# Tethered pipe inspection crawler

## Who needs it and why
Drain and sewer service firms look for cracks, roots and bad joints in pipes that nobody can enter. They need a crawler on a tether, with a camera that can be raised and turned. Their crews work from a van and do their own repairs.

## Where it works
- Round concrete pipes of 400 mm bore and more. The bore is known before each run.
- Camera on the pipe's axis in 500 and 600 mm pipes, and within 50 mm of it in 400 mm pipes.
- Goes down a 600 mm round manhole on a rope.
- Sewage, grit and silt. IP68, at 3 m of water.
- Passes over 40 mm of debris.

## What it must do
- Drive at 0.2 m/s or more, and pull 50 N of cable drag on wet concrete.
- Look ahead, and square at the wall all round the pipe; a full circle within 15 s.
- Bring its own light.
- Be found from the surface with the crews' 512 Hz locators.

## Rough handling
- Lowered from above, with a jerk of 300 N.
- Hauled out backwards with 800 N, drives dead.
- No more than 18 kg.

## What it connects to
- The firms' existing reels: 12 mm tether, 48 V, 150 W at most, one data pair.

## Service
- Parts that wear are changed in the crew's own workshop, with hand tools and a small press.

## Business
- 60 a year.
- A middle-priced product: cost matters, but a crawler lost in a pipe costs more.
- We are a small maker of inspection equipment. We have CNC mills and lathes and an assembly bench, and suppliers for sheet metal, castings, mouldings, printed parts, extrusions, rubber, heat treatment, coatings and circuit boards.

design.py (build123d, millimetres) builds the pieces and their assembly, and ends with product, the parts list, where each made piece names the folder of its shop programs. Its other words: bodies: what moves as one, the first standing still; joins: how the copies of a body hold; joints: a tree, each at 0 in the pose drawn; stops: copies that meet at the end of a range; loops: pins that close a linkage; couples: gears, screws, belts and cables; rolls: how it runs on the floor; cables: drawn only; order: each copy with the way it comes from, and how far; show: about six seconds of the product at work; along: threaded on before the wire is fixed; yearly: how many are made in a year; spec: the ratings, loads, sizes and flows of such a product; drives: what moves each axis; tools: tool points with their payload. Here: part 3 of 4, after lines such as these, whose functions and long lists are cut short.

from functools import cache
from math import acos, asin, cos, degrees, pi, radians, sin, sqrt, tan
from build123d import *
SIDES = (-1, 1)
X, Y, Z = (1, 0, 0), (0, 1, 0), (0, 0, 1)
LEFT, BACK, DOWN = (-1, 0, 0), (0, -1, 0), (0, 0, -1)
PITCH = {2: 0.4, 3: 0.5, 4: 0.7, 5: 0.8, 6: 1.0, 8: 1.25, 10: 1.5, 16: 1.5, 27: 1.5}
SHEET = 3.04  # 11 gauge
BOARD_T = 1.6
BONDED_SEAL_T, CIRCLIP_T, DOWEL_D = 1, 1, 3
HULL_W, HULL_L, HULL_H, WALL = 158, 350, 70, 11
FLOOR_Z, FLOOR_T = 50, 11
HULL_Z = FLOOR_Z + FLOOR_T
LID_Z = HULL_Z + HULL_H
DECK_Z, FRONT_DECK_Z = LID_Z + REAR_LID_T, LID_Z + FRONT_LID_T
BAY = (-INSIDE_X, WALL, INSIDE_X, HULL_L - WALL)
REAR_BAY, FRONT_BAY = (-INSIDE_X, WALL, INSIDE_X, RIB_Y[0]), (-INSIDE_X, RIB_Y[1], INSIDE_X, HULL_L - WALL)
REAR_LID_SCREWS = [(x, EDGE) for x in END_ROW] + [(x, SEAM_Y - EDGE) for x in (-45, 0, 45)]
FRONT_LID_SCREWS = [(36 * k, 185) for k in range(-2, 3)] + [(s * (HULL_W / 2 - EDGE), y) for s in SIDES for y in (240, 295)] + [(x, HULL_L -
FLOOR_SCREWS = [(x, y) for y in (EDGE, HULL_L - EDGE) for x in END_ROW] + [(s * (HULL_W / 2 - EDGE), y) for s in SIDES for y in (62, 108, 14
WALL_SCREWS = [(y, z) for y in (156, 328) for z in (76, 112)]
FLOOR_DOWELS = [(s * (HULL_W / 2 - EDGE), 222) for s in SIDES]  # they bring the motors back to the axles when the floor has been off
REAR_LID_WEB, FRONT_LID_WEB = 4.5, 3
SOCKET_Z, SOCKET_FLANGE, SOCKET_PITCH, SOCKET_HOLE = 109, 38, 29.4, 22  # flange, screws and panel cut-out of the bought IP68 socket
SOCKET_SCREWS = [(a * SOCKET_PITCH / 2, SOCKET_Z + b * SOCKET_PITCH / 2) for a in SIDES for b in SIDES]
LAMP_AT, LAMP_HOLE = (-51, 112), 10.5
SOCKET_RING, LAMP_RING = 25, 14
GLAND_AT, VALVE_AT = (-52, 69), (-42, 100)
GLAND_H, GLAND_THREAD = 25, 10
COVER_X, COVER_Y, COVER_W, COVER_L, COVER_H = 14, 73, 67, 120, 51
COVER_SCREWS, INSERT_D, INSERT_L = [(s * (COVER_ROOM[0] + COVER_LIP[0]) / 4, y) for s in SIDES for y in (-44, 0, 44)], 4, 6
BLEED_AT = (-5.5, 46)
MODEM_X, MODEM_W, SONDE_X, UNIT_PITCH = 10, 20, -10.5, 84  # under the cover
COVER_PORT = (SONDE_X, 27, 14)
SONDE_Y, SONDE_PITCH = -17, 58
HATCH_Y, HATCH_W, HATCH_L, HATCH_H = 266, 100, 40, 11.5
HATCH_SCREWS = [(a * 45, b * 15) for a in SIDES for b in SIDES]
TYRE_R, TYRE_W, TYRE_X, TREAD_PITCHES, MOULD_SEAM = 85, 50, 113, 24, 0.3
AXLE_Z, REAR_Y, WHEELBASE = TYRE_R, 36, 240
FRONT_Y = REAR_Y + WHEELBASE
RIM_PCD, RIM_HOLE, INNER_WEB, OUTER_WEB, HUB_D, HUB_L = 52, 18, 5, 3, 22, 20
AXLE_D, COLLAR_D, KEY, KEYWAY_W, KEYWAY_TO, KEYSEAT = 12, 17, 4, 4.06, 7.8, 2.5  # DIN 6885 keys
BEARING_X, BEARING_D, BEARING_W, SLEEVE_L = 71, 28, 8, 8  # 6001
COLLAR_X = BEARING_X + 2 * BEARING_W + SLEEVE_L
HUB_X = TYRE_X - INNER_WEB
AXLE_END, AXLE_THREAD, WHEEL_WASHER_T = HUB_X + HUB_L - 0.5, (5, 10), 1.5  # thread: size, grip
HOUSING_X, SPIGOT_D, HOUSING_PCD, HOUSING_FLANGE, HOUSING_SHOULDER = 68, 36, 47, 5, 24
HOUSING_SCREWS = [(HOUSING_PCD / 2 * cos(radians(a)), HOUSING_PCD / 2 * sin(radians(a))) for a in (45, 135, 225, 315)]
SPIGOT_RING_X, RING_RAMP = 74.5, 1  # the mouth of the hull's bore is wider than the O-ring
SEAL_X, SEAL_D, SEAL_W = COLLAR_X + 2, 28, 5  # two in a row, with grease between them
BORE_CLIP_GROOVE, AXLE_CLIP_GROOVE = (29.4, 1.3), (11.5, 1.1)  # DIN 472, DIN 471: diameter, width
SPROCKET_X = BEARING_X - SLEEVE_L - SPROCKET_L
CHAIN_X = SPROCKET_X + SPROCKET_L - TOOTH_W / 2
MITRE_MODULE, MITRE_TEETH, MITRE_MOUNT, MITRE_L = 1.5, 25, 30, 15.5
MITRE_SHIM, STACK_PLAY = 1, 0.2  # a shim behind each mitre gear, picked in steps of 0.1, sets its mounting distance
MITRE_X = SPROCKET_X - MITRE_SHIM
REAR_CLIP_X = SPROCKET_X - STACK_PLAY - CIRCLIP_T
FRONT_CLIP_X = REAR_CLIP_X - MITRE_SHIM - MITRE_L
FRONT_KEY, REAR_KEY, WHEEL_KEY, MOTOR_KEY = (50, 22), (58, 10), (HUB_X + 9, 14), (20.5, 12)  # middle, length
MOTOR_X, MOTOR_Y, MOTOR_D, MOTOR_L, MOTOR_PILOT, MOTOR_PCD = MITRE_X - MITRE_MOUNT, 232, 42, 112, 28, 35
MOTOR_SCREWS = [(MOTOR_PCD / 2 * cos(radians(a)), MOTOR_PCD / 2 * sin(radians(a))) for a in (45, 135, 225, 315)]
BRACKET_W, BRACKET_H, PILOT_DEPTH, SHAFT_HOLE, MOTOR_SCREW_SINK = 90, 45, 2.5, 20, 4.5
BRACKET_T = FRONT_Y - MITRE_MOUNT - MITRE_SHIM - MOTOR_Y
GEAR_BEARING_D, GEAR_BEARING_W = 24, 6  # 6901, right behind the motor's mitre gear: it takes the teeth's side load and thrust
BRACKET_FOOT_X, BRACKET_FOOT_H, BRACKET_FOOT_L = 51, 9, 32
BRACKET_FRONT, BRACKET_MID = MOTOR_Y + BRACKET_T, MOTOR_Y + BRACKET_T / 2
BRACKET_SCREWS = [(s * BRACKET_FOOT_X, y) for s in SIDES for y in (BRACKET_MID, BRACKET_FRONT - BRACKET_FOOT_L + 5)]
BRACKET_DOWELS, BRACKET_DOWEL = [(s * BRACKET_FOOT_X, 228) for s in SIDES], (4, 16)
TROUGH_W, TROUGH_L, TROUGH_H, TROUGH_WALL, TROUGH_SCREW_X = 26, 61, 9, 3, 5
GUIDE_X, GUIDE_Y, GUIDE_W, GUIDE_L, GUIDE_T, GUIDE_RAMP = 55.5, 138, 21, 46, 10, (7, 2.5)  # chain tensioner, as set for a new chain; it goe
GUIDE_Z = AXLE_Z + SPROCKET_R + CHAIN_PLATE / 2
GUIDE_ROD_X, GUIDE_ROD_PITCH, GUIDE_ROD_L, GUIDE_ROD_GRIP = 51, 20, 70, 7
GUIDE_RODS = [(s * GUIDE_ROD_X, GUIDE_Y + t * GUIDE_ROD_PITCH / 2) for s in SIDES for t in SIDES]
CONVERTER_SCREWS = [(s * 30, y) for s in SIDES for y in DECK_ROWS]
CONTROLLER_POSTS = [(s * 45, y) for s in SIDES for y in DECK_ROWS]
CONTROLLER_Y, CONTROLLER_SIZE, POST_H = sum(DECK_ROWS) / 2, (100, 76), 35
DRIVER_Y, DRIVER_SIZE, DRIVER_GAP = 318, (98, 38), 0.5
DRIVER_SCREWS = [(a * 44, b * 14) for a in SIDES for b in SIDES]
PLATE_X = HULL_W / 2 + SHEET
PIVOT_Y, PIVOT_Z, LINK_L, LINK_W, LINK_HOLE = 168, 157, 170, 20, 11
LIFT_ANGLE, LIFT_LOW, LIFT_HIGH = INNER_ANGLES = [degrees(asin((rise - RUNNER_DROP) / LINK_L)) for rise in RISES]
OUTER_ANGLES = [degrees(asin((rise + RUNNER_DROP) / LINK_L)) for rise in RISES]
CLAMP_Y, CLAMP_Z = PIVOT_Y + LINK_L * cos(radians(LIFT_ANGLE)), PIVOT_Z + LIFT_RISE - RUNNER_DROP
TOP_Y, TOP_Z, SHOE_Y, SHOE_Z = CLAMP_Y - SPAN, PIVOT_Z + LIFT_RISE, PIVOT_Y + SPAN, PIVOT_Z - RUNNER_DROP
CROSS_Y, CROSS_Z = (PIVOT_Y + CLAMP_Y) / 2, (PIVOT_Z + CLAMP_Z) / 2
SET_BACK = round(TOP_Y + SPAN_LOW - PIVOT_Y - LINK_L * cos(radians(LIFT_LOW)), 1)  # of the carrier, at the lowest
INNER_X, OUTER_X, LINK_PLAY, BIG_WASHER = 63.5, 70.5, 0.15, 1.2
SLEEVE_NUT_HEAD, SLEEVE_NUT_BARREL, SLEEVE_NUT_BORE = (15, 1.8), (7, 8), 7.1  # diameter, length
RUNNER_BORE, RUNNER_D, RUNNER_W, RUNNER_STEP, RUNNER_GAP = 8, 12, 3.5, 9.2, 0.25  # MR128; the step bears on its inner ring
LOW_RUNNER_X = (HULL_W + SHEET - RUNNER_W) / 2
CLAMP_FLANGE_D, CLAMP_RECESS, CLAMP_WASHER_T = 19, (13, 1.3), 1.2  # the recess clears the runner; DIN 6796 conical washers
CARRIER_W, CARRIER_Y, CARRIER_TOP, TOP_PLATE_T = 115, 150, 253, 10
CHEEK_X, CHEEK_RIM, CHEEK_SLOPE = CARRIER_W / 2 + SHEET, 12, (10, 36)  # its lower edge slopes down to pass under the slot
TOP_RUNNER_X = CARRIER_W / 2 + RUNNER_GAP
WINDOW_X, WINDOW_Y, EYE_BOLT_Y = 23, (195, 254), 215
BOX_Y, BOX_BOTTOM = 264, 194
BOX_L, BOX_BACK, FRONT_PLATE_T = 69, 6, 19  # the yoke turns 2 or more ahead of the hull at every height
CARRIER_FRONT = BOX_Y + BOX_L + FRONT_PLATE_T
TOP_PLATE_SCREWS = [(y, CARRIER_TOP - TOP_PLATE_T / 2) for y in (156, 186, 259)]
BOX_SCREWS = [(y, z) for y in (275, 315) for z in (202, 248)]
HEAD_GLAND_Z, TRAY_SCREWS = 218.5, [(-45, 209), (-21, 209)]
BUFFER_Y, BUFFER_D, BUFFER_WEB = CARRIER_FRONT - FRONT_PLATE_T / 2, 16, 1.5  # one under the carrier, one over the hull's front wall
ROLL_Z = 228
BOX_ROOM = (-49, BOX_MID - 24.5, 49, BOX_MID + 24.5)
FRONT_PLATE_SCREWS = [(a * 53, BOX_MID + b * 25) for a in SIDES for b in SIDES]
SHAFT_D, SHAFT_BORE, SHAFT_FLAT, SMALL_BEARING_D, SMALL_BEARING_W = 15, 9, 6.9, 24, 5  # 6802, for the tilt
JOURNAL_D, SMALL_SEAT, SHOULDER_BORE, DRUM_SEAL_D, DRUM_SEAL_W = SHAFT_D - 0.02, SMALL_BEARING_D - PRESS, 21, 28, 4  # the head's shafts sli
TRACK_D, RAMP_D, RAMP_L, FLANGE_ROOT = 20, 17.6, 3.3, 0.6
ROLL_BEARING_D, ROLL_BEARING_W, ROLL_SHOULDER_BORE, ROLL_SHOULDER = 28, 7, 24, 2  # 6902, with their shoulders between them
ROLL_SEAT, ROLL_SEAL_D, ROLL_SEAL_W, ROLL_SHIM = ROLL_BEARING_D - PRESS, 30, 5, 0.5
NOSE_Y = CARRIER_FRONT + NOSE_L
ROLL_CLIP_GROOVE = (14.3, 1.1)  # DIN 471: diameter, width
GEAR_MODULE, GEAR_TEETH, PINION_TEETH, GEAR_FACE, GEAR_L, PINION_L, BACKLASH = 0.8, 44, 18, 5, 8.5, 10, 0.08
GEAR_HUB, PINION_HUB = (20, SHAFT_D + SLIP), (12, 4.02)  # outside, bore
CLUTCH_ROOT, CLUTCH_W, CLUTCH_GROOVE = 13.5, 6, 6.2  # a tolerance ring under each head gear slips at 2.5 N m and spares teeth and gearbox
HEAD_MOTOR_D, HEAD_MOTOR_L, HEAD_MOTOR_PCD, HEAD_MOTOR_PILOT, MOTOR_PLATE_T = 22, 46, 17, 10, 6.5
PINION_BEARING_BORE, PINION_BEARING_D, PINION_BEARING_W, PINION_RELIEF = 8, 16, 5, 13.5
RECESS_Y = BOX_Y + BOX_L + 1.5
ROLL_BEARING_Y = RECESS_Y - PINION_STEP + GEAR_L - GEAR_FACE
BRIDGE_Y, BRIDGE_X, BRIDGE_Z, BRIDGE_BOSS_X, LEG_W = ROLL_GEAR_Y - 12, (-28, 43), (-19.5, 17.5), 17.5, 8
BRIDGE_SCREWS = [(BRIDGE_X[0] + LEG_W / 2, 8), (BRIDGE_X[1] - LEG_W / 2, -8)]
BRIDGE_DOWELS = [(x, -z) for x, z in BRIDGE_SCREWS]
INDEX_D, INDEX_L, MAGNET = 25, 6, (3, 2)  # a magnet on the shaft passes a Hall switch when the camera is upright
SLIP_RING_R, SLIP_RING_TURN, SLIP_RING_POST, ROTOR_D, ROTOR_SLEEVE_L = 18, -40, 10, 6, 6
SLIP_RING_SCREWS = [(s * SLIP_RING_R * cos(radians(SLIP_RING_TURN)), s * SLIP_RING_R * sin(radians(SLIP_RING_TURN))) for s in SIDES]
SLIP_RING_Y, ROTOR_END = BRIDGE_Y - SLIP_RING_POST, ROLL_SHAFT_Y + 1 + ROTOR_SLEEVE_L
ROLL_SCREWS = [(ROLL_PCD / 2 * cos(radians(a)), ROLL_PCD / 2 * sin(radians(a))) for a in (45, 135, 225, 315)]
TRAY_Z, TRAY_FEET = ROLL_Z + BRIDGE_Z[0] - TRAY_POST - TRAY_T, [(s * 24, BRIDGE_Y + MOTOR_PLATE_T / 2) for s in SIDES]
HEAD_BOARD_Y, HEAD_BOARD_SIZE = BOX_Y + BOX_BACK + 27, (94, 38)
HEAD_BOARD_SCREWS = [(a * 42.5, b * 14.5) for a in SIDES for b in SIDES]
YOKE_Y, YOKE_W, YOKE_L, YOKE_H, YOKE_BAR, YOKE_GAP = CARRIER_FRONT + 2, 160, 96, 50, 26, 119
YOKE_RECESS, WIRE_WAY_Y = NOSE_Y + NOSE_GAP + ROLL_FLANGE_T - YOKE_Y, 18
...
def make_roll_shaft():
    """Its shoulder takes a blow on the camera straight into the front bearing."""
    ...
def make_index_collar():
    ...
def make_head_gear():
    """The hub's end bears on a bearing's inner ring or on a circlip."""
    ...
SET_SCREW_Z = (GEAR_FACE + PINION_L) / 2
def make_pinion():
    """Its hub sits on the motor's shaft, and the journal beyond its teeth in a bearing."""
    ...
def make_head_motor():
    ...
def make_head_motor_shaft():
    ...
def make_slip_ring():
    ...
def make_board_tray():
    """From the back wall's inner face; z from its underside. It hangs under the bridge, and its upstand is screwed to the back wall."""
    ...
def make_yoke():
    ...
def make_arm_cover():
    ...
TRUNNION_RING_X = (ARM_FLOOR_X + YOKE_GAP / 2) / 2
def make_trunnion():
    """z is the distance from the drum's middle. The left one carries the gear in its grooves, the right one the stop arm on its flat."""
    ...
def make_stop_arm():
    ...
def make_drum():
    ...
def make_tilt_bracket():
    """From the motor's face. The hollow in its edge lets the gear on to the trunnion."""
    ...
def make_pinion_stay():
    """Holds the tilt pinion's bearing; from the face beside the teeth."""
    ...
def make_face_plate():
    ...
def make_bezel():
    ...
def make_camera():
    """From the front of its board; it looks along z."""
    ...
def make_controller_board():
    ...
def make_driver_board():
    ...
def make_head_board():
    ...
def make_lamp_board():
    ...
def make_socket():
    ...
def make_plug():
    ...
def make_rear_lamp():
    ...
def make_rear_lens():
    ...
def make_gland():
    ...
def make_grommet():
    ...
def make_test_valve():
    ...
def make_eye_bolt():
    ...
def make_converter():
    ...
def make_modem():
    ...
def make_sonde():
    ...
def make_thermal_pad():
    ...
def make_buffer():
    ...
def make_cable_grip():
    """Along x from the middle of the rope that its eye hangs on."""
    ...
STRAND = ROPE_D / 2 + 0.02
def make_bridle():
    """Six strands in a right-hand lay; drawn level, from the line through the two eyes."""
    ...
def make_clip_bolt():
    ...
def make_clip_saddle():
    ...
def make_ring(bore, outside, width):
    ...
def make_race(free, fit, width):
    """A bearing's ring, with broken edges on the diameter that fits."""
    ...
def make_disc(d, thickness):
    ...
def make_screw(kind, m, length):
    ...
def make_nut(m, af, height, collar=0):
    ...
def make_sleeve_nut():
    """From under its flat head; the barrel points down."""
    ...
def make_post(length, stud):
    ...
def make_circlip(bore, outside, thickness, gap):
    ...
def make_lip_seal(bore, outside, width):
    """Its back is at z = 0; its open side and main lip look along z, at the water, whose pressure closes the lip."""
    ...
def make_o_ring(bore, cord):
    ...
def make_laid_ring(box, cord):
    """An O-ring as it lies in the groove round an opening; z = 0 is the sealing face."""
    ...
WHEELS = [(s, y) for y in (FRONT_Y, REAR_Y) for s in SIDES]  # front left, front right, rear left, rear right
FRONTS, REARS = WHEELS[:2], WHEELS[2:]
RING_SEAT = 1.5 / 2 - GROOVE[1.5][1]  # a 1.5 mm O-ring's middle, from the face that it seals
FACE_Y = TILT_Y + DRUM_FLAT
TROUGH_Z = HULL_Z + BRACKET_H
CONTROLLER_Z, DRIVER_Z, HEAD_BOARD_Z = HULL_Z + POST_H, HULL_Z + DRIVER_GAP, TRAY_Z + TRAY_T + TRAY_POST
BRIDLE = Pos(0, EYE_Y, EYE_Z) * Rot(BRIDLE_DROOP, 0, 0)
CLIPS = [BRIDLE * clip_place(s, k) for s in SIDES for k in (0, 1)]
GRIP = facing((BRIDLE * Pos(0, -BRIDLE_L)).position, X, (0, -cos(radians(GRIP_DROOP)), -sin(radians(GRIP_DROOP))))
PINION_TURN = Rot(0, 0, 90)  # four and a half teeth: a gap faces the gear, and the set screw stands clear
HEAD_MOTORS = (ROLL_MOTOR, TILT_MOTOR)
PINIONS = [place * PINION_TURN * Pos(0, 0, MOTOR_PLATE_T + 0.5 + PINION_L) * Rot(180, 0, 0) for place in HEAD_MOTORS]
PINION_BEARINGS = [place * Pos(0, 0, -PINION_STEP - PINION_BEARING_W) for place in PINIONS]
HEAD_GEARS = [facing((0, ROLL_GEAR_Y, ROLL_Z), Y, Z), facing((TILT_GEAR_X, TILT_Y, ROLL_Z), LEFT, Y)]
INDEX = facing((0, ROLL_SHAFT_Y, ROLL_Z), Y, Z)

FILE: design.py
BUFFERS = [facing((0, BUFFER_Y - SET_BACK, FRONT_DECK_Z), Z), facing((0, BUFFER_Y, BOX_BOTTOM), DOWN)]


def on_axle(side, y, x=0):
    """z outward along an axle, the keys upward."""
    return facing((side * x, y, AXLE_Z), (side, 0, 0), Z)


def on_motor(side, y=0):
    return facing((side * MOTOR_X, MOTOR_Y + y, AXLE_Z), Y, Z)


def outward(side, x, y, z):
    return facing((side * x, y, z), (side, 0, 0), Y)


def inward(side, x, y, z):
    return facing((side * x, y, z), (-side, 0, 0), Y)


def upright(side, x, y, z, angle=0):
    """A sheet piece whose inner face is x from the middle."""
    return facing((x if side > 0 else -x - SHEET, y, z), X, (0, cos(radians(angle)), sin(radians(angle))))


def on_face(x, z, y=0):
    return facing((x, FACE_Y + y, ROLL_Z + z), Y, X)


def behind_face(x, z, y=0):
    return facing((x, FACE_Y - y, ROLL_Z + z), BACK, X)


if __name__ == "__main__":
    housing, sleeve, sprocket, mitre = make_bearing_housing(), make_axle_sleeve(), make_sprocket(), make_mitre_gear()
    front_axle, rear_axle, inner_rim, outer_rim = make_front_axle(), make_rear_axle(), make_inner_rim(), make_outer_rim()
    tyre, tube, chain, side_plate, link, cheek = make_tyre(), make_inner_tube(), make_chain(), make_side_plate(), make_link(), make_cheek()
    drive_motor, drive_shaft, head_motor, head_shaft = make_drive_motor(), make_drive_shaft(), make_head_motor(), make_head_motor_shaft()
    base_spacer, top_spacer, cross_spacer, clamp_spacer, shoe_spacer = make_base_spacer(), make_top_spacer(), make_cross_spacer(), make_clamp_spacer(), make_shoe_spacer()
    clamp_nut, slide_shoe, shoe_roller, head_gear, pinion = make_clamp_nut(), make_slide_shoe(), make_shoe_roller(), make_head_gear(), make_pinion()
    trunnion, arm_cover, lamp_board, gland, chain_guide = make_trunnion(), make_arm_cover(), make_lamp_board(), make_gland(), make_chain_guide()
    clip_bolt, clip_saddle, clip_nut, rope_sleeve = make_clip_bolt(), make_clip_saddle(), make_nut(3, 5.5, 2.4), make_ring(ROPE_D - 0.2, 5, 16)
    outer_6001, inner_6001 = make_race(17.7, BEARING_D, BEARING_W), make_race(17.1, AXLE_D, BEARING_W)
    outer_6802, inner_6802 = make_race(18.5, SMALL_BEARING_D, SMALL_BEARING_W), make_race(17.9, SHAFT_D, SMALL_BEARING_W)
    outer_6901, inner_6901 = make_race(16.4, GEAR_BEARING_D, GEAR_BEARING_W), make_race(15.8, AXLE_D, GEAR_BEARING_W)
    outer_6902, inner_6902 = make_race(19.8, ROLL_BEARING_D, ROLL_BEARING_W), make_race(19.2, SHAFT_D, ROLL_BEARING_W)
    runner, runner_ring, buffer = make_race(RUNNER_STEP + 0.2, RUNNER_D, RUNNER_W), make_race(RUNNER_STEP, RUNNER_BORE, RUNNER_W), make_buffer()

    outer_688, inner_688 = make_race(11.2, PINION_BEARING_D, PINION_BEARING_W), make_race(10.6, PINION_BEARING_BORE, PINION_BEARING_W)
    sleeve_nut, clamp_washer = make_sleeve_nut(), make_ring(5.3, 11, CLAMP_WASHER_T)  # the washer is pressed flat
    head_clip, clutch = make_circlip(ROLL_CLIP_GROOVE[0], 17.8, CIRCLIP_T, 2), make_circlip(CLUTCH_ROOT, GEAR_HUB[1] + 0.04, CLUTCH_W, 1)
    mitre_shim, insert, guide_rod, bracket_dowel = make_ring(AXLE_D + 0.1, 16, MITRE_SHIM), make_ring(3, INSERT_D, -INSERT_L), make_disc(4, -GUIDE_ROD_L), make_disc(*BRACKET_DOWEL)
    axle_shim, nut_4, lock_nut_4, slip_ring_post = make_axle_shim(), make_nut(4, 7, 3.2), make_nut(4, 7, 3.2, 1.8), make_post(SLIP_RING_POST, 6)
    axle_seal, roll_seal, drum_seal = make_lip_seal(COLLAR_D, SEAL_D, SEAL_W), make_lip_seal(TRACK_D, ROLL_SEAL_D, ROLL_SEAL_W), make_lip_seal(TRACK_D, DRUM_SEAL_D, DRUM_SEAL_W)
    bore_clip, axle_clip = make_circlip(24, BORE_CLIP_GROOVE[0], 1.2, 5), make_circlip(AXLE_CLIP_GROOVE[0], 15, CIRCLIP_T, 2)
    front_key, rear_key, wheel_key, motor_key = (make_key(key[1]) for key in (FRONT_KEY, REAR_KEY, WHEEL_KEY, MOTOR_KEY))
    spigot_ring, trunnion_ring, window_ring, arm_ring = make_o_ring(33, 2), make_o_ring(TRUNNION_RING, 1.5), make_o_ring(WINDOW_RING, WINDOW_CORD), make_laid_ring(centred(ARM_POCKET[2] - ARM_POCKET[0], 2 * ARM_POCKET[3]), 1.5)
    wheel_washer, big_washer, washer = make_ring(5.3, 20, WHEEL_WASHER_T), make_ring(5.3, 15, BIG_WASHER), make_ring(5.3, 10, 1)
    nylon_3, bonded_4, lock_nut = make_ring(3.2, 7, 0.5), make_ring(4.1, 7, BONDED_SEAL_T), make_nut(5, 8, 4.7, 1.5)
    board_post, camera_post, dowel, glass = make_post(POST_H, 6), make_post(CAMERA_POST_H, 4), make_disc(DOWEL_D, 10), make_disc(GLASS_D, GLASS_T)
    inner_in, inner_out, outer_out = INNER_X - LINK_PLAY, INNER_X + SHEET, OUTER_X + SHEET + LINK_PLAY
    assembly = Compound(children=[
        Location((0, 0, HULL_Z)) * make_hull(),  # Hull-1
        Location((0, 0, FLOOR_Z)) * make_floor(),  # Floor-1
        Location((0, 0, HULL_Z)) * make_laid_ring(BAY, 2),  # Floor ring-1
        *[Location((x, y, HULL_Z - 5)) * dowel for x, y in FLOOR_DOWELS],  # Floor dowel
        *[facing((s * GUIDE_X, GUIDE_Y, GUIDE_Z), (s, 0, 0), (0, s, 0)) * chain_guide for s in SIDES],  # Chain guide
        *[Location((x, y, HULL_Z - GUIDE_ROD_GRIP + GUIDE_ROD_L)) * guide_rod for x, y in GUIDE_RODS],  # Guide rod
        *[Location((x, y, GUIDE_Z - 3.2)) * nut_4 for x, y in GUIDE_RODS],  # Guide nut
        *[Location((x, y, GUIDE_Z + GUIDE_T)) * lock_nut_4 for x, y in GUIDE_RODS],  # Guide lock nut
        *[facing((x, y, FLOOR_Z), DOWN) * make_screw("sunk", 3, 16) for x, y in FLOOR_SCREWS],  # Floor screw
        *[upright(s, HULL_W / 2, 0, 0) * side_plate for s in SIDES],  # Side plate
        *[outward(s, PLATE_X, y, z) * make_screw("button", 4, 10) for s in SIDES for y, z in WALL_SCREWS],  # Side screw
        Location((0, 0, LID_Z)) * make_rear_lid(),  # Rear lid-1
        Location((0, 0, LID_Z)) * make_laid_ring(REAR_BAY, 2),  # Rear lid ring-1
        Location((0, 0, LID_Z)) * make_front_lid(),  # Front lid-1
        Location((0, 0, LID_Z)) * make_laid_ring(FRONT_BAY, 2),  # Front lid ring-1
        *[Location((x, y, z)) * make_screw("sunk", 3, 16) for points, z in ((REAR_LID_SCREWS, DECK_Z), (FRONT_LID_SCREWS, FRONT_DECK_Z)) for x, y in points],  # Lid screw
        Location((COVER_X, COVER_Y, DECK_Z)) * make_cover(),  # Cover-1
        *[facing((COVER_X + x, COVER_Y + y, DECK_Z), DOWN) * insert for x, y in COVER_SCREWS],  # Cover insert
        Location((COVER_X, COVER_Y, DECK_Z)) * make_cover_gasket(),  # Cover gasket-1
        *[facing((COVER_X + x, COVER_Y + y, DECK_Z - REAR_LID_WEB), DOWN) * make_screw("cap", 3, 10) for x, y in COVER_SCREWS],  # Cover screw
        Location((COVER_X + BLEED_AT[0], COVER_Y + BLEED_AT[1], DECK_Z + COVER_H + BONDED_SEAL_T)) * make_screw("button", 3, 8),  # Bleed screw-1
        Location((COVER_X + BLEED_AT[0], COVER_Y + BLEED_AT[1], DECK_Z + COVER_H)) * make_ring(3.1, 6, BONDED_SEAL_T),  # Bleed washer-1
        Location((COVER_X + MODEM_X, COVER_Y, DECK_Z)) * make_modem(),  # Modem-1
        Location((COVER_X + SONDE_X, COVER_Y + SONDE_Y, DECK_Z)) * make_sonde(),  # Sonde-1
        *[Location((COVER_X + x, COVER_Y + y + s * pitch / 2, DECK_Z + 2)) * make_screw("cap", 3, 6) for x, y, pitch in ((MODEM_X, 0, UNIT_PITCH), (SONDE_X, SONDE_Y, SONDE_PITCH)) for s in SIDES],  # Unit screw
        Location((COVER_X + COVER_PORT[0], COVER_Y + COVER_PORT[1], DECK_Z - REAR_LID_WEB)) * make_grommet(),  # Grommet-1
        Location((0, HATCH_Y, FRONT_DECK_Z)) * make_hatch(),  # Hatch-1
        Location((0, HATCH_Y, FRONT_DECK_Z)) * make_hatch_gasket(),  # Hatch gasket-1
        *[Location((x, HATCH_Y + y, FRONT_DECK_Z + HATCH_H)) * make_screw("sunk", 3, 16) for x, y in HATCH_SCREWS],  # Hatch screw
        Location((*GLAND_AT, DECK_Z)) * gland,  # Gland-1
        facing((0, BOX_Y, HEAD_GLAND_Z), BACK) * gland,  # Gland-2
        Location((*VALVE_AT, DECK_Z)) * make_test_valve(),  # Test valve-1
        facing((0, 0, SOCKET_Z), BACK, X) * make_socket(),  # Socket-1
        facing((0, -RING_SEAT, SOCKET_Z), BACK) * make_o_ring(SOCKET_RING, 1.5),  # Socket ring-1
        *[facing((x, -3, z), BACK) * make_screw("cap", 3, 8) for x, z in SOCKET_SCREWS],  # Socket screw
        facing((0, 0, SOCKET_Z), BACK, X) * make_plug(),  # Plug-1
        facing((LAMP_AT[0], 0, LAMP_AT[1]), BACK) * make_rear_lamp(),  # Rear lamp-1
        facing((LAMP_AT[0], 0, LAMP_AT[1]), BACK) * make_rear_lens(),  # Rear lens-1
        facing((LAMP_AT[0], -RING_SEAT, LAMP_AT[1]), BACK) * make_o_ring(LAMP_RING, 1.5),  # Lamp ring-1
        facing((LAMP_AT[0], WALL, LAMP_AT[1]), Y, Z) * make_nut(10, 16, 5),  # Lamp nut-1
        *[on_axle(s, y) * housing for s, y in WHEELS],  # Bearing housing
        *[on_axle(s, y, SPIGOT_RING_X) * spigot_ring for s, y in WHEELS],  # Spigot ring
        *[outward(s, PLATE_X + HOUSING_FLANGE, y + u, AXLE_Z + v) * make_screw("cap", 4, 14) for s, y in WHEELS for u, v in HOUSING_SCREWS],  # Housing screw
        *[on_axle(s, y, x) * axle_seal for x in (SEAL_X, SEAL_X + SEAL_W) for s, y in WHEELS],  # Axle seal
        *[on_axle(s, y, x) * outer_6001 for x in (COLLAR_X - BEARING_W, BEARING_X) for s, y in WHEELS],  # Axle bearing
        *[on_axle(s, y, x) * inner_6001 for x in (COLLAR_X - BEARING_W, BEARING_X) for s, y in WHEELS],  # Axle bearing ring
        *[on_axle(s, y, x) * sleeve for x in (BEARING_X + BEARING_W, BEARING_X - SLEEVE_L) for s, y in WHEELS],  # Axle sleeve
        *[on_axle(s, y, BEARING_X - 1.3) * bore_clip for s, y in WHEELS],  # Bore clip
        *[on_axle(s, y) * front_axle for s, y in FRONTS],  # Front axle
        *[on_axle(s, y) * rear_axle for s, y in REARS],  # Rear axle
        *[on_axle(s, y, FRONT_KEY[0]) * front_key for s, y in FRONTS],  # Front key
        *[on_axle(s, y, REAR_KEY[0]) * rear_key for s, y in REARS],  # Rear key
        *[on_axle(s, y, WHEEL_KEY[0]) * wheel_key for s, y in WHEELS],  # Wheel key
        *[on_axle(s, y, SPROCKET_X) * sprocket for s, y in WHEELS],  # Sprocket
        *[on_axle(s, y, FRONT_CLIP_X if y == FRONT_Y else REAR_CLIP_X) * Rot(0, 0, 180) * axle_clip for s, y in WHEELS],  # Axle clip
        *[facing((s * CHAIN_X, REAR_Y, AXLE_Z), X, Y) * chain for s in SIDES],  # Chain
        *[facing((s * MITRE_X, FRONT_Y, AXLE_Z), (-s, 0, 0), Z) * mitre for s in SIDES],  # Mitre gear
        *[on_motor(s, FRONT_Y - MITRE_MOUNT - MOTOR_Y) * mitre for s in SIDES],  # Mitre gear
        *[facing((s * MOTOR_X, FRONT_Y - MITRE_MOUNT + 4.5, AXLE_Z + AXLE_D / 2 - KEYSEAT + KEY + 6), Z) * make_screw("set", 4, 6) for s in SIDES],  # Mitre set screw
        *[on_axle(s, y, MITRE_X) * axle_shim for s, y in FRONTS],  # Axle shim
        *[on_motor(s, BRACKET_T) * mitre_shim for s in SIDES],  # Mitre shim
        *[on_motor(s, BRACKET_T - GEAR_BEARING_W) * outer_6901 for s in SIDES],  # Gear bearing
        *[on_motor(s, BRACKET_T - GEAR_BEARING_W) * inner_6901 for s in SIDES],  # Gear bearing ring
        facing((0, BRACKET_FRONT, HULL_Z), BACK, X) * make_motor_bracket(),  # Motor bracket-1
        *[Location((x, y, HULL_Z + BRACKET_FOOT_H)) * make_screw("cap", 4, 16) for x, y in BRACKET_SCREWS],  # Bracket screw
        *[Location((x, y, HULL_Z + BRACKET_FOOT_H - BRACKET_DOWEL[1])) * bracket_dowel for x, y in BRACKET_DOWELS],  # Bracket dowel
        Location((0, MOTOR_Y, TROUGH_Z)) * make_cable_trough(),  # Cable trough-1
        *[Location((s * TROUGH_SCREW_X, BRACKET_MID, TROUGH_Z + TROUGH_WALL)) * make_screw("sunk", 3, 8) for s in SIDES],  # Trough screw
        *[on_motor(s) * drive_motor for s in SIDES],  # Drive motor
        *[on_motor(s) * drive_shaft for s in SIDES],  # Drive shaft
        *[on_motor(s, MOTOR_KEY[0]) * motor_key for s in SIDES],  # Motor key
        *[on_motor(s, BRACKET_T - MOTOR_SCREW_SINK) * Pos(u, v) * make_screw("cap", 4, 14) for s in SIDES for u, v in MOTOR_SCREWS],  # Motor screw
        *[on_axle(s, y, TYRE_X) * inner_rim for s, y in WHEELS],  # Inner rim
        *[on_axle(s, y, TYRE_X) * outer_rim for s, y in WHEELS],  # Outer rim
        *[on_axle(s, y, TYRE_X) * tyre for s, y in WHEELS],  # Tyre
        *[on_axle(s, y, TYRE_X) * tube for s, y in WHEELS],  # Inner tube
        *[on_axle(s, y, TYRE_X + OUTER_WEB) * place * make_screw("cap", 4, 8) for s, y in WHEELS for place in PolarLocations(RIM_PCD / 2, 5, 36).local_locations],  # Rim screw
        *[on_axle(s, y, HUB_X + HUB_L) * wheel_washer for s, y in WHEELS],  # Wheel washer
        *[on_axle(s, y, HUB_X + HUB_L + WHEEL_WASHER_T) * make_screw("cap", 5, 12) for s, y in WHEELS],  # Wheel screw
        Location((0, CONTROLLER_Y, HULL_Z)) * make_converter(),  # Converter-1
        *[Location((x, y, HULL_Z + 2)) * make_screw("cap", 3, 8) for x, y in CONVERTER_SCREWS],  # Converter screw
        *[Location((x, y, HULL_Z)) * board_post for x, y in CONTROLLER_POSTS],  # Board post
        Location((0, CONTROLLER_Y, CONTROLLER_Z)) * make_controller_board(),  # Controller board-1
        *[Location((x, y, CONTROLLER_Z + BOARD_T)) * make_screw("cap", 3, 6) for x, y in CONTROLLER_POSTS],  # Controller screw
        Location((0, DRIVER_Y, HULL_Z)) * make_thermal_pad(),  # Thermal pad-1
        *[Location((x, DRIVER_Y + y, HULL_Z)) * nylon_3 for x, y in DRIVER_SCREWS],  # Driver washer
        Location((0, DRIVER_Y, DRIVER_Z)) * make_driver_board(),  # Driver board-1
        *[Location((x, DRIVER_Y + y, DRIVER_Z + BOARD_T)) * make_screw("cap", 3, 8) for x, y in DRIVER_SCREWS],  # Driver screw
        BRIDLE * make_bridle(),  # Bridle-1
        *[place * clip_bolt for place in CLIPS],  # Clip bolt
        *[place * clip_saddle for place in CLIPS],  # Clip saddle
        *[place * Pos(0, s * CLIP_LEGS / 2, SADDLE_TOP) * clip_nut for place in CLIPS for s in SIDES],  # Clip nut
        *[place * facing((16, 0, -STRAND), X) * rope_sleeve for place in CLIPS[1::2]],  # Rope sleeve
        GRIP * make_cable_grip(),  # Cable grip-1
        *[upright(s, INNER_X, CROSS_Y, CROSS_Z, LIFT_ANGLE) * link for s in SIDES],  # Link
        *[upright(s, OUTER_X, CROSS_Y, CROSS_Z, -OUTER_ANGLES[0]) * link for s in SIDES],  # Link
        *[inward(s, HULL_W / 2, PIVOT_Y, PIVOT_Z) * base_spacer for s in SIDES],  # Base spacer
        *[outward(s, PLATE_X, PIVOT_Y, PIVOT_Z) * washer for s in SIDES],  # Base washer
        *[outward(s, PLATE_X + 1, PIVOT_Y, PIVOT_Z) * make_screw("cap", 5, 18) for s in SIDES],  # Base screw
        *[inward(s, inner_in, PIVOT_Y, PIVOT_Z) * sleeve_nut for s in SIDES],  # Sleeve nut
        *[outward(s, INNER_X + SHEET, CROSS_Y, CROSS_Z) * cross_spacer for s in SIDES],  # Cross spacer
        *[outward(s, outer_out, CROSS_Y, CROSS_Z) * big_washer for s in SIDES],  # Pivot washer
        *[outward(s, outer_out + BIG_WASHER, CROSS_Y, CROSS_Z) * make_screw("button", 5, 10) for s in SIDES],  # Cross screw
        *[inward(s, INNER_X, CROSS_Y, CROSS_Z) * sleeve_nut for s in SIDES],  # Sleeve nut
        *[outward(s, CHEEK_X, TOP_Y, TOP_Z) * top_spacer for s in SIDES],  # Top spacer
        *[outward(s, outer_out, TOP_Y, TOP_Z) * big_washer for s in SIDES],  # Pivot washer
        *[outward(s, outer_out + BIG_WASHER, TOP_Y, TOP_Z) * make_screw("cap", 5, 25) for s in SIDES],  # Top screw
        *[inward(s, CARRIER_W / 2, TOP_Y, TOP_Z) * lock_nut for s in SIDES],  # Pivot nut
        *[outward(s, CARRIER_W / 2, CLAMP_Y, CLAMP_Z) * clamp_nut for s in SIDES],  # Clamp nut
        *[outward(s, CHEEK_X, CLAMP_Y, CLAMP_Z) * clamp_spacer for s in SIDES],  # Clamp spacer
        *[outward(s, inner_out, CLAMP_Y, CLAMP_Z) * big_washer for s in SIDES],  # Pivot washer
        *[outward(s, inner_out + BIG_WASHER + k * CLAMP_WASHER_T, CLAMP_Y, CLAMP_Z) * clamp_washer for k in (0, 1) for s in SIDES],  # Clamp washer
        *[outward(s, inner_out + BIG_WASHER + 2 * CLAMP_WASHER_T, CLAMP_Y, CLAMP_Z) * make_screw("cap", 5, 16) for s in SIDES],  # Clamp screw
        *[outward(s, SHOE_X, SHOE_Y, SHOE_Z) * slide_shoe for s in SIDES],  # Slide shoe
        *[inward(s, SHOE_X, SHOE_Y, SHOE_Z) * shoe_spacer for s in SIDES],  # Shoe spacer
        *[inward(s, OUTER_X, SHOE_Y, SHOE_Z) * big_washer for s in SIDES],  # Pivot washer
        *[inward(s, OUTER_X - BIG_WASHER, SHOE_Y, SHOE_Z) * make_screw("button", 5, 16) for s in SIDES],  # Shoe screw
        *[outward(s, LOW_RUNNER_X, SHOE_Y, SHOE_Z) * shoe_roller for s in SIDES],  # Shoe roller
        *[outward(s, TOP_RUNNER_X, CLAMP_Y, CLAMP_Z) * runner for s in SIDES],  # Runner
        *[outward(s, TOP_RUNNER_X, CLAMP_Y, CLAMP_Z) * runner_ring for s in SIDES],  # Runner ring
        *[upright(s, CARRIER_W / 2, TOP_Y, TOP_Z) * cheek for s in SIDES],  # Cheek
        *[outward(s, CHEEK_X, y, z) * make_screw("button", 3, 8) for s in SIDES for y, z in TOP_PLATE_SCREWS + BOX_SCREWS],  # Cheek screw
        Location((0, CARRIER_Y, CARRIER_TOP - TOP_PLATE_T)) * make_top_plate(),  # Top plate-1
        Location((0, EYE_BOLT_Y, CARRIER_TOP)) * make_eye_bolt(),  # Eye bolt-1
        Location((0, BOX_Y, ROLL_Z)) * make_roll_housing(),  # Roll housing-1
        front_face(BOX_Y + BOX_L).location * Pos(0, ROLL_Z) * make_laid_ring(BOX_ROOM, 1.5),  # Housing ring-1
        Location((0, BOX_Y + BOX_BACK, TRAY_Z)) * make_board_tray(),  # Board tray-1
        *[facing((x, BOX_Y, z), BACK) * bonded_4 for x, z in TRAY_SCREWS],  # Tray washer
        *[facing((x, BOX_Y - BONDED_SEAL_T, z), BACK) * make_screw("cap", 4, 14) for x, z in TRAY_SCREWS],  # Tray screw
        *[facing((x, y, TRAY_Z), DOWN) * make_screw("cap", 3, 10) for x, y in TRAY_FEET],  # Tray foot screw
        Location((0, HEAD_BOARD_Y, HEAD_BOARD_Z)) * make_head_board(),  # Head board-1
        *[Location((x, HEAD_BOARD_Y + y, HEAD_BOARD_Z + BOARD_T)) * make_screw("cap", 3, 6) for x, y in HEAD_BOARD_SCREWS],  # Head board screw
        Location((0, BOX_Y + BOX_L, ROLL_Z)) * make_front_plate(),  # Front plate-1
        *[facing((x, CARRIER_FRONT, ROLL_Z + z), Y) * make_screw("sunk", 3, 25) for x, z in FRONT_PLATE_SCREWS],  # Front plate screw
        *[place * buffer for place in BUFFERS],  # Buffer
        *[place * Pos(0, 0, BUFFER_WEB) * make_screw("button", 3, 6) for place in BUFFERS],  # Buffer screw
        *[facing((0, NOSE_Y - k * ROLL_SEAL_W, ROLL_Z), Y) * roll_seal for k in (2, 1)],  # Roll seal
        *[facing((0, y, ROLL_Z), Y) * outer_6902 for y in (ROLL_BEARING_Y, BRIDGE_Y)],  # Roll bearing
        *[facing((0, y, ROLL_Z), Y) * inner_6902 for y in (ROLL_BEARING_Y, BRIDGE_Y)],  # Roll bearing ring
        INDEX * make_roll_shaft(),  # Roll shaft-1
        INDEX * Pos(0, 0, ROLL_CLIP_Z - CIRCLIP_T) * head_clip,  # Roll clip-1
        INDEX * Pos(0, 0, ROLL_CLIP_Z) * make_ring(SHAFT_D + 0.1, 17.8, ROLL_SHIM),  # Roll shim-1
        INDEX * make_index_collar(),  # Index collar-1
        INDEX * facing((0.2 - INDEX_D / 2, 0, INDEX_L / 2), X) * make_disc(*MAGNET),  # Index magnet-1
        INDEX * facing((SHAFT_FLAT + 4, 0, INDEX_L / 2), X) * make_screw("set", 3, 4),  # Index set screw-1
        Location((0, BRIDGE_Y, ROLL_Z)) * make_bridge(),  # Bridge-1
        *[facing((x, RECESS_Y - 5, ROLL_Z + z), Y) * dowel for x, z in BRIDGE_DOWELS],  # Bridge dowel
        *[facing((x, BRIDGE_Y, ROLL_Z + z), BACK) * make_screw("cap", 3, 25) for x, z in BRIDGE_SCREWS],  # Bridge screw
        *[facing((x, BRIDGE_Y, ROLL_Z + z), BACK) * slip_ring_post for x, z in SLIP_RING_SCREWS],  # Slip ring post
        facing((0, SLIP_RING_Y, ROLL_Z), BACK, X) * make_slip_ring(),  # Slip ring-1
        facing((0, ROTOR_END, ROLL_Z), BACK) * make_disc(ROTOR_D, ROTOR_END - SLIP_RING_Y + 11.9),  # Slip ring rotor-1
        facing((0, ROTOR_END, ROLL_Z), BACK, Z) * make_circlip(ROTOR_D - 0.2, SHAFT_BORE + 0.2, ROTOR_SLEEVE_L, 2),  # Rotor sleeve-1
        *[facing((x, SLIP_RING_Y - 2, ROLL_Z + z), BACK) * make_screw("cap", 3, 8) for x, z in SLIP_RING_SCREWS],  # Slip ring screw
        *[place * PINION_TURN * head_motor for place in HEAD_MOTORS],  # Head motor
        *[place * PINION_TURN * head_shaft for place in HEAD_MOTORS],  # Head motor shaft
        *[place * Pos(0, s * HEAD_MOTOR_PCD / 2, MOTOR_PLATE_T - 2.5) * make_screw("cap", 2, 8) for place in HEAD_MOTORS for s in SIDES],  # Head motor screw
        *[place * pinion for place in PINIONS],  # Pinion
        *[place * facing((1.5 + 4, 0, SET_SCREW_Z), X) * make_screw("set", 3, 4) for place in PINIONS],  # Gear set screw
        *[place * outer_688 for place in PINION_BEARINGS],  # Pinion bearing
        *[place * inner_688 for place in PINION_BEARINGS],  # Pinion bearing ring
        *[place * head_gear for place in HEAD_GEARS],  # Head gear
        *[place * Pos(0, 0, (GEAR_L - CLUTCH_W) / 2) * clutch for place in HEAD_GEARS],  # Tolerance ring
        HEAD_GEARS[0] * Pos(0, 0, -GEAR_SLEEVE_L) * make_gear_sleeve(),  # Gear sleeve-1
        *[HEAD_GEARS[1] * Pos(0, 0, z) * head_clip for z in (GEAR_L, -CIRCLIP_T)],  # Gear clip
        Location((0, YOKE_Y, ROLL_Z)) * make_yoke(),  # Yoke-1

        facing((0, YOKE_Y + YOKE_RECESS - RING_SEAT, ROLL_Z), Y) * make_o_ring(14, 1.5),  # Yoke ring-1
        *[facing((x, YOKE_Y + YOKE_BAR - 5, ROLL_Z + z), Y) * make_screw("cap", 4, 16) for x, z in ROLL_SCREWS],  # Yoke screw
        *[outward(s, 0, TILT_Y, ROLL_Z) * trunnion for s in SIDES],  # Trunnion
        *[outward(s, TRUNNION_RING_X, TILT_Y, ROLL_Z) * trunnion_ring for s in SIDES],  # Trunnion ring
        *[outward(s, ARM_FLOOR_X + TRUNNION_FLANGE, TILT_Y + y, ROLL_Z + z) * make_screw("button", 3, 8) for s in SIDES for y, z in TRUNNION_SCREWS],  # Trunnion screw
        outward(1, STOP_X, TILT_Y, ROLL_Z) * make_stop_arm(),  # Stop arm-1
        facing((STOP_X + STOP_L / 2, TILT_Y + SHAFT_FLAT + 10, ROLL_Z), Y) * make_screw("set", 5, 10),  # Stop screw-1
        *[outward(s, ARM_X, YOKE_Y + (ARM_POCKET[0] + ARM_POCKET[2]) / 2, ROLL_Z) * arm_ring for s in SIDES],  # Arm ring
        *[outward(s, ARM_X, YOKE_Y, ROLL_Z) * arm_cover for s in SIDES],  # Arm cover
        *[outward(s, YOKE_W / 2, YOKE_Y + y, ROLL_Z + z) * make_screw("button", 3, 10) for s in SIDES for y, z in ARM_SCREWS],  # Arm screw
        Location((0, TILT_Y, ROLL_Z)) * make_drum(),  # Drum-1
        *[outward(s, DRUM_BEARING_X, TILT_Y, ROLL_Z) * outer_6802 for s in SIDES],  # Head bearing
        *[outward(s, DRUM_BEARING_X, TILT_Y, ROLL_Z) * inner_6802 for s in SIDES],  # Head bearing ring
        *[outward(s, DRUM_L / 2 - k * DRUM_SEAL_W, TILT_Y, ROLL_Z) * drum_seal for k in (2, 1) for s in SIDES],  # Drum seal
        Location((TILT_MOTOR_X, TILT_Y, ROLL_Z)) * make_tilt_bracket(),  # Tilt bracket-1
        Location((STAY_X, TILT_Y, ROLL_Z)) * make_pinion_stay(),  # Pinion stay-1
        *[facing((x, TILT_Y + DRIVE_LEDGE + TILT_BRACKET_H, ROLL_Z + z), Y) * make_screw("cap", 3, 14) for x, z in TILT_SCREWS],  # Tilt bracket screw
        on_face(0, 0) * make_laid_ring(DRUM_MOUTH, 1.5),  # Face ring-1
        on_face(0, 0) * make_face_plate(),  # Face plate-1
        *[on_face(x, 0, FACE_T - GLASS_SEAT - WINDOW_GROOVE + WINDOW_CORD / 2) * window_ring for x in WINDOWS],  # Window ring
        *[on_face(x, 0, FACE_T - GLASS_T) * glass for x in WINDOWS],  # Window
        on_face(0, 0, FACE_T) * make_bezel(),  # Bezel-1
        *[on_face(x, z, FACE_T + BEZEL_T) * make_screw("button", 3, 6) for x, z in BEZEL_SCREWS],  # Bezel screw
        *[on_face(x, z, FACE_T + BEZEL_T) * make_screw("cap", 3, 16) for x, z in FACE_SCREWS],  # Face screw
        *[behind_face(x, z) * camera_post for x, z in CAMERA_POSTS],  # Camera post
        on_face(0, 0, -CAMERA_POST_H) * make_camera(),  # Camera-1
        *[behind_face(x, z, CAMERA_POST_H + BOARD_T) * make_screw("cap", 3, 6) for x, z in CAMERA_POSTS],  # Camera screw
        *[on_face(s * WINDOW_PITCH, 0, -BOARD_T) * lamp_board for s in SIDES],  # Lamp board
        *[behind_face(s * WINDOW_PITCH + x, z, BOARD_T) * make_screw("cap", 3, 6) for s in SIDES for x, z in LAMP_BOARD_SCREWS],  # Lamp board screw
    ])


# ---------------------------------------------------------------- product

def n(name, *numbers):
    return [f"{name}-{k}" for k in numbers or (1,)]


def upto(name, last, first=1):
    return n(name, *range(first, last + 1))


def made(material, finish):
    return lambda *names: {name: {"folder": name.lower().replace(" ", "_"), "material": material, "finish": finish} for name in names}


def standard(size, *names):
    return {name: {"bought": size, "finish": "stainless steel"} for name in names}


def unit(what, finish, grams, material=None, threads=None):
    return {"bought": what, "finish": finish, "grams": grams, **({"material": material} if material else {}), **({"threads": threads} if threads else {})}


def rubber(what, grams):
    return unit(what, "black rubber", grams, "rubber NBR")


def thread(male, d, start, end):
    return {"male": male, "d": d, "pitch": PITCH[d], "from": list(start), "to": list(end)}


def post_threads(length, stud):
    return [thread(True, 3, (0, 0, 0), (0, 0, -stud)), thread(False, 3, (0, 0, length), (0, 0, length - 7))]


def put(copies, way=None, travel=30, **more):
    return {"put": copies, **({"from": list(way), "travel": travel} if way else {}), **more}


def group(name, *steps):
    return {"group": name, "steps": list(steps)}


def out(side):
    return side, 0, 0


def cable(d, finish, *points):
    return {"d": d, "finish": finish, "through": [[body, list(at), list(way)] for body, at, way in points]}


HANDS = ((-1, "left", 1), (1, "right", 2))
DRIVE_MOTOR = "geared DC motor 42 mm, 24 V 30 W 3000 rpm, 100:1, with Hall encoder"
HEAD_MOTOR = "geared DC motor 22 mm, 12 V 2 W 4000 rpm, 316:1, side load 50 N at 10 mm, with Hall encoder"
TYRE, SLIP_RING, REAR_LAMP = "pneumatic tyre 170 x 50, diamond tread, with inner tube", "capsule slip ring, 12 ways of 2 A", "sealed LED lamp 24 mm, 12 V 1.5 W, M10 stud"
RUNNER = "sealed stainless ball bearing MR128, 8 x 12 x 3.5"

pieces = {
    **made("aluminium 6061-T6", "#1d2329 anodised aluminium")("Hull", "Floor", "Rear lid", "Front lid", "Hatch", "Bearing housing", "Top plate", "Roll housing", "Front plate", "Yoke", "Arm cover", "Drum", "Face plate"),
    **made("aluminium 6061-T6", "aluminium")("Motor bracket", "Inner rim", "Outer rim", "Bridge", "Board tray", "Tilt bracket", "Pinion stay", "Stop arm", "Index collar"),
    **made("aluminium 6061-T6", "#1d2530 anodised aluminium")("Base spacer", "Top spacer", "Cross spacer"),
    **made("stainless steel 420", "stainless steel")("Front axle", "Rear axle", "Roll shaft", "Trunnion"),
    **made("stainless steel 304", "stainless steel")("Side plate", "Link", "Cheek", "Bezel"),
    **made("stainless steel 303", "stainless steel")("Axle sleeve", "Gear sleeve", "Pinion"),
    **made("stainless steel 316", "stainless steel")("Clamp nut"),
    **made("steel C45", "blackened steel")("Sprocket"),
    **made("brass C360", "brass")("Head gear"),
    **made("brass C360", "nickel")("Slide shoe", "Clamp spacer", "Shoe spacer"),
    **made("phosphor bronze", "bronze")("Shoe roller"),
    **made("acetal (POM)", "#1d2530 plastic")("Cover"),
    **made("acetal (POM)", "white plastic")("Chain guide", "Cable trough"),
    **made("rubber NBR", "dark grey rubber")("Cover gasket", "Hatch gasket"),
    **made("FR4", "green")("Controller board", "Driver board", "Head board"),
    **made("FR4", "white")("Lamp board"),
    **standard("ISO10642 M3x8", "Trough screw"),
    **standard("ISO10642 M3x16", "Floor screw", "Lid screw", "Hatch screw"),
    **standard("ISO10642 M3x25", "Front plate screw"),
    **standard("ISO4762 M2x8", "Head motor screw"),
    **standard("ISO4762 M3x6", "Unit screw", "Controller screw", "Head board screw", "Camera screw", "Lamp board screw"),
    **standard("ISO4762 M3x8", "Socket screw", "Converter screw", "Driver screw", "Slip ring screw"),
    **standard("ISO4762 M3x10", "Cover screw", "Tray foot screw"),
    **standard("ISO4762 M3x14", "Tilt bracket screw"),
    **standard("ISO4762 M3x16", "Face screw"),
    **standard("ISO4762 M3x25", "Bridge screw"),
    **standard("ISO4762 M4x8", "Rim screw"),
    **standard("ISO4762 M4x14", "Housing screw", "Motor screw", "Tray screw"),
    **standard("ISO4762 M4x16", "Bracket screw", "Yoke screw"),
    **standard("ISO4762 M5x25", "Top screw"),
    **standard("ISO4762 M5x18", "Base screw"),
    **standard("ISO4762 M5x12", "Wheel screw"),
    **standard("ISO4762 M5x16", "Clamp screw"),
    **standard("ISO7380 M3x6", "Bezel screw", "Buffer screw"),
    **standard("ISO7380 M3x8", "Bleed screw", "Cheek screw", "Trunnion screw"),
    **standard("ISO7380 M3x10", "Arm screw"),
    **standard("ISO7380 M4x10", "Side screw"),
    **standard("ISO7380 M5x16", "Shoe screw"),
    **standard("ISO7380 M5x10", "Cross screw"),
    **standard("ISO4026 M3x4", "Gear set screw", "Index set screw"),
    **standard("ISO4026 M4x6", "Mitre set screw"),
    **standard("ISO4026 M5x10", "Stop screw"),
    **standard("ISO4032 M3", "Clip nut"),
    **standard("ISO4032 M4", "Guide nut"),
    **standard("ISO10511 M4", "Guide lock nut"),
    "Guide rod": unit(f"threaded rod M4 x {GUIDE_ROD_L}, stainless class A2-70", "stainless steel", 5.5, "stainless steel 304", [thread(True, 4, (0, 0, 0), (0, 0, -GUIDE_ROD_L))]),
    **standard("ISO4035 M10", "Lamp nut"),
    **standard("ISO7040 M5", "Pivot nut"),
    **standard("ISO7089 M5", "Base washer"),
    **standard("ISO2338 3x10", "Bridge dowel", "Floor dowel"),
    **standard("ISO2338 4x16", "Bracket dowel"),
    **standard("BEARING 688", "Pinion bearing", "Pinion bearing ring"),
    **standard("BEARING 6001", "Axle bearing", "Axle bearing ring"),
    **standard("BEARING 6802", "Head bearing", "Head bearing ring"),
    **standard("BEARING 6901", "Gear bearing", "Gear bearing ring"),
    **standard("BEARING 6902", "Roll bearing", "Roll bearing ring"),
    "Runner": unit(RUNNER, "stainless steel", 0.6, "stainless steel 420"), "Runner ring": unit(RUNNER, "stainless steel", 0.4, "stainless steel 420"),
    "Driver washer": {"bought": "NYLON M3"}, "Cover insert": {"bought": f"INSERT M3x{INSERT_L}"}, "Index magnet": {"bought": "MAGNET 3x2"},
    "Bleed washer": unit("bonded seal M3, stainless with NBR lip", "stainless steel", 0.1, "stainless steel 316"),
    "Tray washer": unit("bonded seal M4, stainless with NBR lip", "stainless steel", 0.2, "stainless steel 316"),
    "Spigot ring": {"bought": "ORING 33x2"}, "Socket ring": {"bought": f"ORING {SOCKET_RING}x1.5"}, "Lamp ring": {"bought": f"ORING {LAMP_RING}x1.5"},
    "Yoke ring": {"bought": "ORING 14x1.5"}, "Trunnion ring": {"bought": f"ORING {TRUNNION_RING}x1.5"}, "Window ring": {"bought": f"ORING {WINDOW_RING}x{WINDOW_CORD}"},
    "Floor ring": rubber("O-ring 290 x 2 NBR", 3.5), "Rear lid ring": rubber("O-ring 182 x 2 NBR", 2.2), "Front lid ring": rubber("O-ring 178 x 2 NBR", 2.2),
    "Housing ring": rubber("O-ring 92 x 1.5 NBR", 0.6), "Face ring": rubber("O-ring 95 x 1.5 NBR", 0.6), "Arm ring": rubber("O-ring 70 x 1.5 NBR", 0.5),
    "Grommet": rubber("push-in cable grommet, bore 10, for a 14 mm hole", 1),
    "Axle seal": rubber("double-lip shaft seal 17 x 28 x 5 NBR, stainless spring", 4), "Roll seal": rubber("double-lip shaft seal 20 x 30 x 5 NBR, stainless spring", 4),
    "Drum seal": rubber("double-lip shaft seal 20 x 28 x 4 NBR, stainless spring", 3),
    "Rotor sleeve": unit("silicone tube 6 x 9, slit", "white rubber", 0.2, "silicone"),
    "Buffer": rubber("screw-on rubber buffer 16 x 7.5 with a moulded-in stainless washer", 2),
    "Sleeve nut": unit("flat-head sleeve nut M5, barrel 7 x 8, stainless", "stainless steel", 3.4, "stainless steel 304", [thread(False, 5, (0, 0, -SLEEVE_NUT_BARREL[1]), (0, 0, 0))]),
    "Clamp washer": unit("conical washer DIN 6796 M5, stainless", "stainless steel", 0.7, "stainless steel 304"),
    "Mitre shim": unit("shim ring 12 x 16 x 1", "steel", 0.7, "steel C45"), "Axle shim": unit("shim ring 12 x 20 x 1 with key slot", "steel", 1.5, "steel C45"),
    "Tolerance ring": {**unit("tolerance ring 15 x 6, slips at 2.5 N m", "stainless steel", 0.6, "spring steel"), "flexible": True},
    "Pivot washer": unit("large washer ISO 7093 M5, stainless", "stainless steel", 1.5, "stainless steel 304"),
    "Wheel washer": unit("mudguard washer 5.3 x 20 x 1.5, stainless", "stainless steel", 3.4, "stainless steel 304"),
    "Roll shim": unit("shim ring 15 x 18 x 0.5, stainless", "stainless steel", 0.3, "stainless steel 304"),  # chosen from 0.3 to 0.7 at assembly
    "Bore clip": {**unit("internal circlip DIN 472 28 x 1.2", "blackened steel", 1.8, "spring steel"), "flexible": True},
    "Axle clip": {**unit("external circlip DIN 471 12 x 1", "blackened steel", 0.5, "spring steel"), "flexible": True},
    **{name: {**unit("external circlip DIN 471 15 x 1", "blackened steel", 0.7, "spring steel"), "flexible": True} for name in ("Roll clip", "Gear clip")},
    **{name: unit(f"parallel key DIN 6885 A 4 x 4 x {length}", "steel", length / 8, "steel C45") for name, (_, length) in (("Front key", FRONT_KEY), ("Rear key", REAR_KEY), ("Motor key", MOTOR_KEY))},
    "Wheel key": unit(f"parallel key DIN 6885 A 4 x 4 x {WHEEL_KEY[1]}, stainless", "stainless steel", WHEEL_KEY[1] / 8, "stainless steel 304"),
    "Board post": unit(f"hexagon spacer M3 x {POST_H}, male-female", "nickel", 6.5, "brass C360", post_threads(POST_H, 6)),
    "Camera post": unit(f"hexagon spacer M3 x {CAMERA_POST_H}, male-female", "nickel", 2.2, "brass C360", post_threads(CAMERA_POST_H, 4)),
    "Slip ring post": unit(f"hexagon spacer M3 x {SLIP_RING_POST}, male-female", "nickel", 1.9, "brass C360", post_threads(SLIP_RING_POST, 6)),
    "Tyre": unit(TYRE, "#23292b rubber", 235, "rubber NR"), "Inner tube": unit(TYRE, "black rubber", 50, "rubber NR"),
    "Chain": unit("roller chain 05B-1, 74 links with a connecting link", "steel", 107, "steel C45"),
    "Mitre gear": unit("hardened mitre gear, module 1.5, 25 teeth, bore 12 with keyway", "blackened steel", 75, "case-hardening steel 16MnCr5", [thread(False, 4, (14, 0, 4.5), (KEYWAY_TO, 0, 4.5))]),
    "Drive motor": unit(DRIVE_MOTOR, "steel", 540, threads=[thread(False, 4, (x, y, 0), (x, y, -8)) for x, y in MOTOR_SCREWS]), "Drive shaft": unit(DRIVE_MOTOR, "steel", 37),
    "Head motor": unit(HEAD_MOTOR, "steel", 62, threads=[thread(False, 2, (s * HEAD_MOTOR_PCD / 2, 0, 0), (s * HEAD_MOTOR_PCD / 2, 0, -5)) for s in SIDES]), "Head motor shaft": unit(HEAD_MOTOR, "steel", 2),
    "Slip ring": unit(SLIP_RING, "black plastic", 9), "Slip ring rotor": unit(SLIP_RING, "black plastic", 3),
    "Camera": unit("HD board camera 38 x 38 with M12 lens, 12 V 1.5 W", "black plastic", 22),
    "Window": unit("toughened glass disc 30 x 3, thickness within 0.2", "clear", 5.3, "glass"),
    "Converter": unit("potted DC-DC converter 48 V to 24 V 200 W, with input fuse and current limit", "aluminium", 230),
    "Modem": unit("video and data modem for one twisted pair, 12 V 3 W", "aluminium", 75),
    "Sonde": unit("locating sonde 512 Hz, 12 V 1 W", "yellow plastic", 50),
    "Thermal pad": unit("self-adhesive thermal gap pad 56 x 14 x 0.6", "grey rubber", 1.3, "silicone"),
    "Socket": unit("round socket with a 38 mm square flange, 4 poles, 10 A, IP68", "black paint", 45, "aluminium 6061-T6", [thread(True, 27, (0, 0, 7), (0, 0, 17))]),
    "Plug": unit("round cable plug with coupling ring and gland, 4 poles, 10 A, IP68", "black paint", 85, "aluminium 6061-T6", [thread(False, 27, (0, 0, 7), (0, 0, 17))]),
    "Rear lamp": unit(REAR_LAMP, "black paint", 9, "aluminium 6061-T6", [thread(True, 10, (0, 0, 0), (0, 0, -20))]), "Rear lens": unit(REAR_LAMP, "#fffbe6 plastic", 1),
    "Gland": unit("cable gland M16 x 1.5 for 8 mm, nickel-plated brass, with O-ring, IP68", "chrome", 32, "brass C360", [thread(True, 16, (0, 0, 0), (0, 0, -GLAND_THREAD))]),
    "Test valve": unit("pressure test valve M8 with O-ring and cap", "black paint", 8, "brass C360", [thread(True, 8, (0, 0, 0), (0, 0, -8))]),
    "Eye bolt": unit("lifting eye bolt M8, stainless", "dark grey paint", 70, "stainless steel 316", [thread(True, 8, (0, 0, 0), (0, 0, -10))]),
    "Bridle": unit("wire rope 4 mm 7 x 7, stainless", "stainless steel", 35, "stainless steel 316"),
    "Clip bolt": unit("U-bolt M3 of a wire rope clip for 4 mm, stainless", "stainless steel", 2.5, "stainless steel 316", [thread(True, 3, (0, s * CLIP_LEGS / 2, 4), (0, s * CLIP_LEGS / 2, 16)) for s in SIDES]),
    "Clip saddle": unit("saddle of a wire rope clip for 4 mm, stainless", "stainless steel", 3.5, "stainless steel 316"),
    "Rope sleeve": unit("heat-shrink sleeve 6 mm", "black rubber", 0.2, "TPE"),
    "Cable grip": unit("lace-up wire mesh cable grip with one eye, for 12 mm, 2 kN, stainless", "stainless steel", 30, "stainless steel 316"),
}

# Screws in metal threads go in with medium thread locker, but for the clamp and bleed screws; the order has no step for it
bodies, joins, joints, loops, couples, drives, order = {"hull": ["Hull-1"]}, [], [], [], [], [], []
order += [put(n("Hull")),
          group("floor", put(n("Floor")), put(n("Floor ring"), Z), put(n("Floor dowel", 1, 2), Z)), put(["@floor"], DOWN), put(upto("Floor screw", len(FLOOR_SCREWS)), DOWN)]
for s, hand, k in HANDS:
    order += [put(n("Side plate", k), out(s)), put(upto("Side screw", 4 * k, 4 * k - 3), out(s))]

# Axle units
WHEEL_NAMES = [f"{hand} {end} wheel" for end in ("front", "rear") for _, hand, _ in HANDS]
WHEEL_JOINTS = ["left wheels", "right wheels", "left rear axle", "right rear axle"]
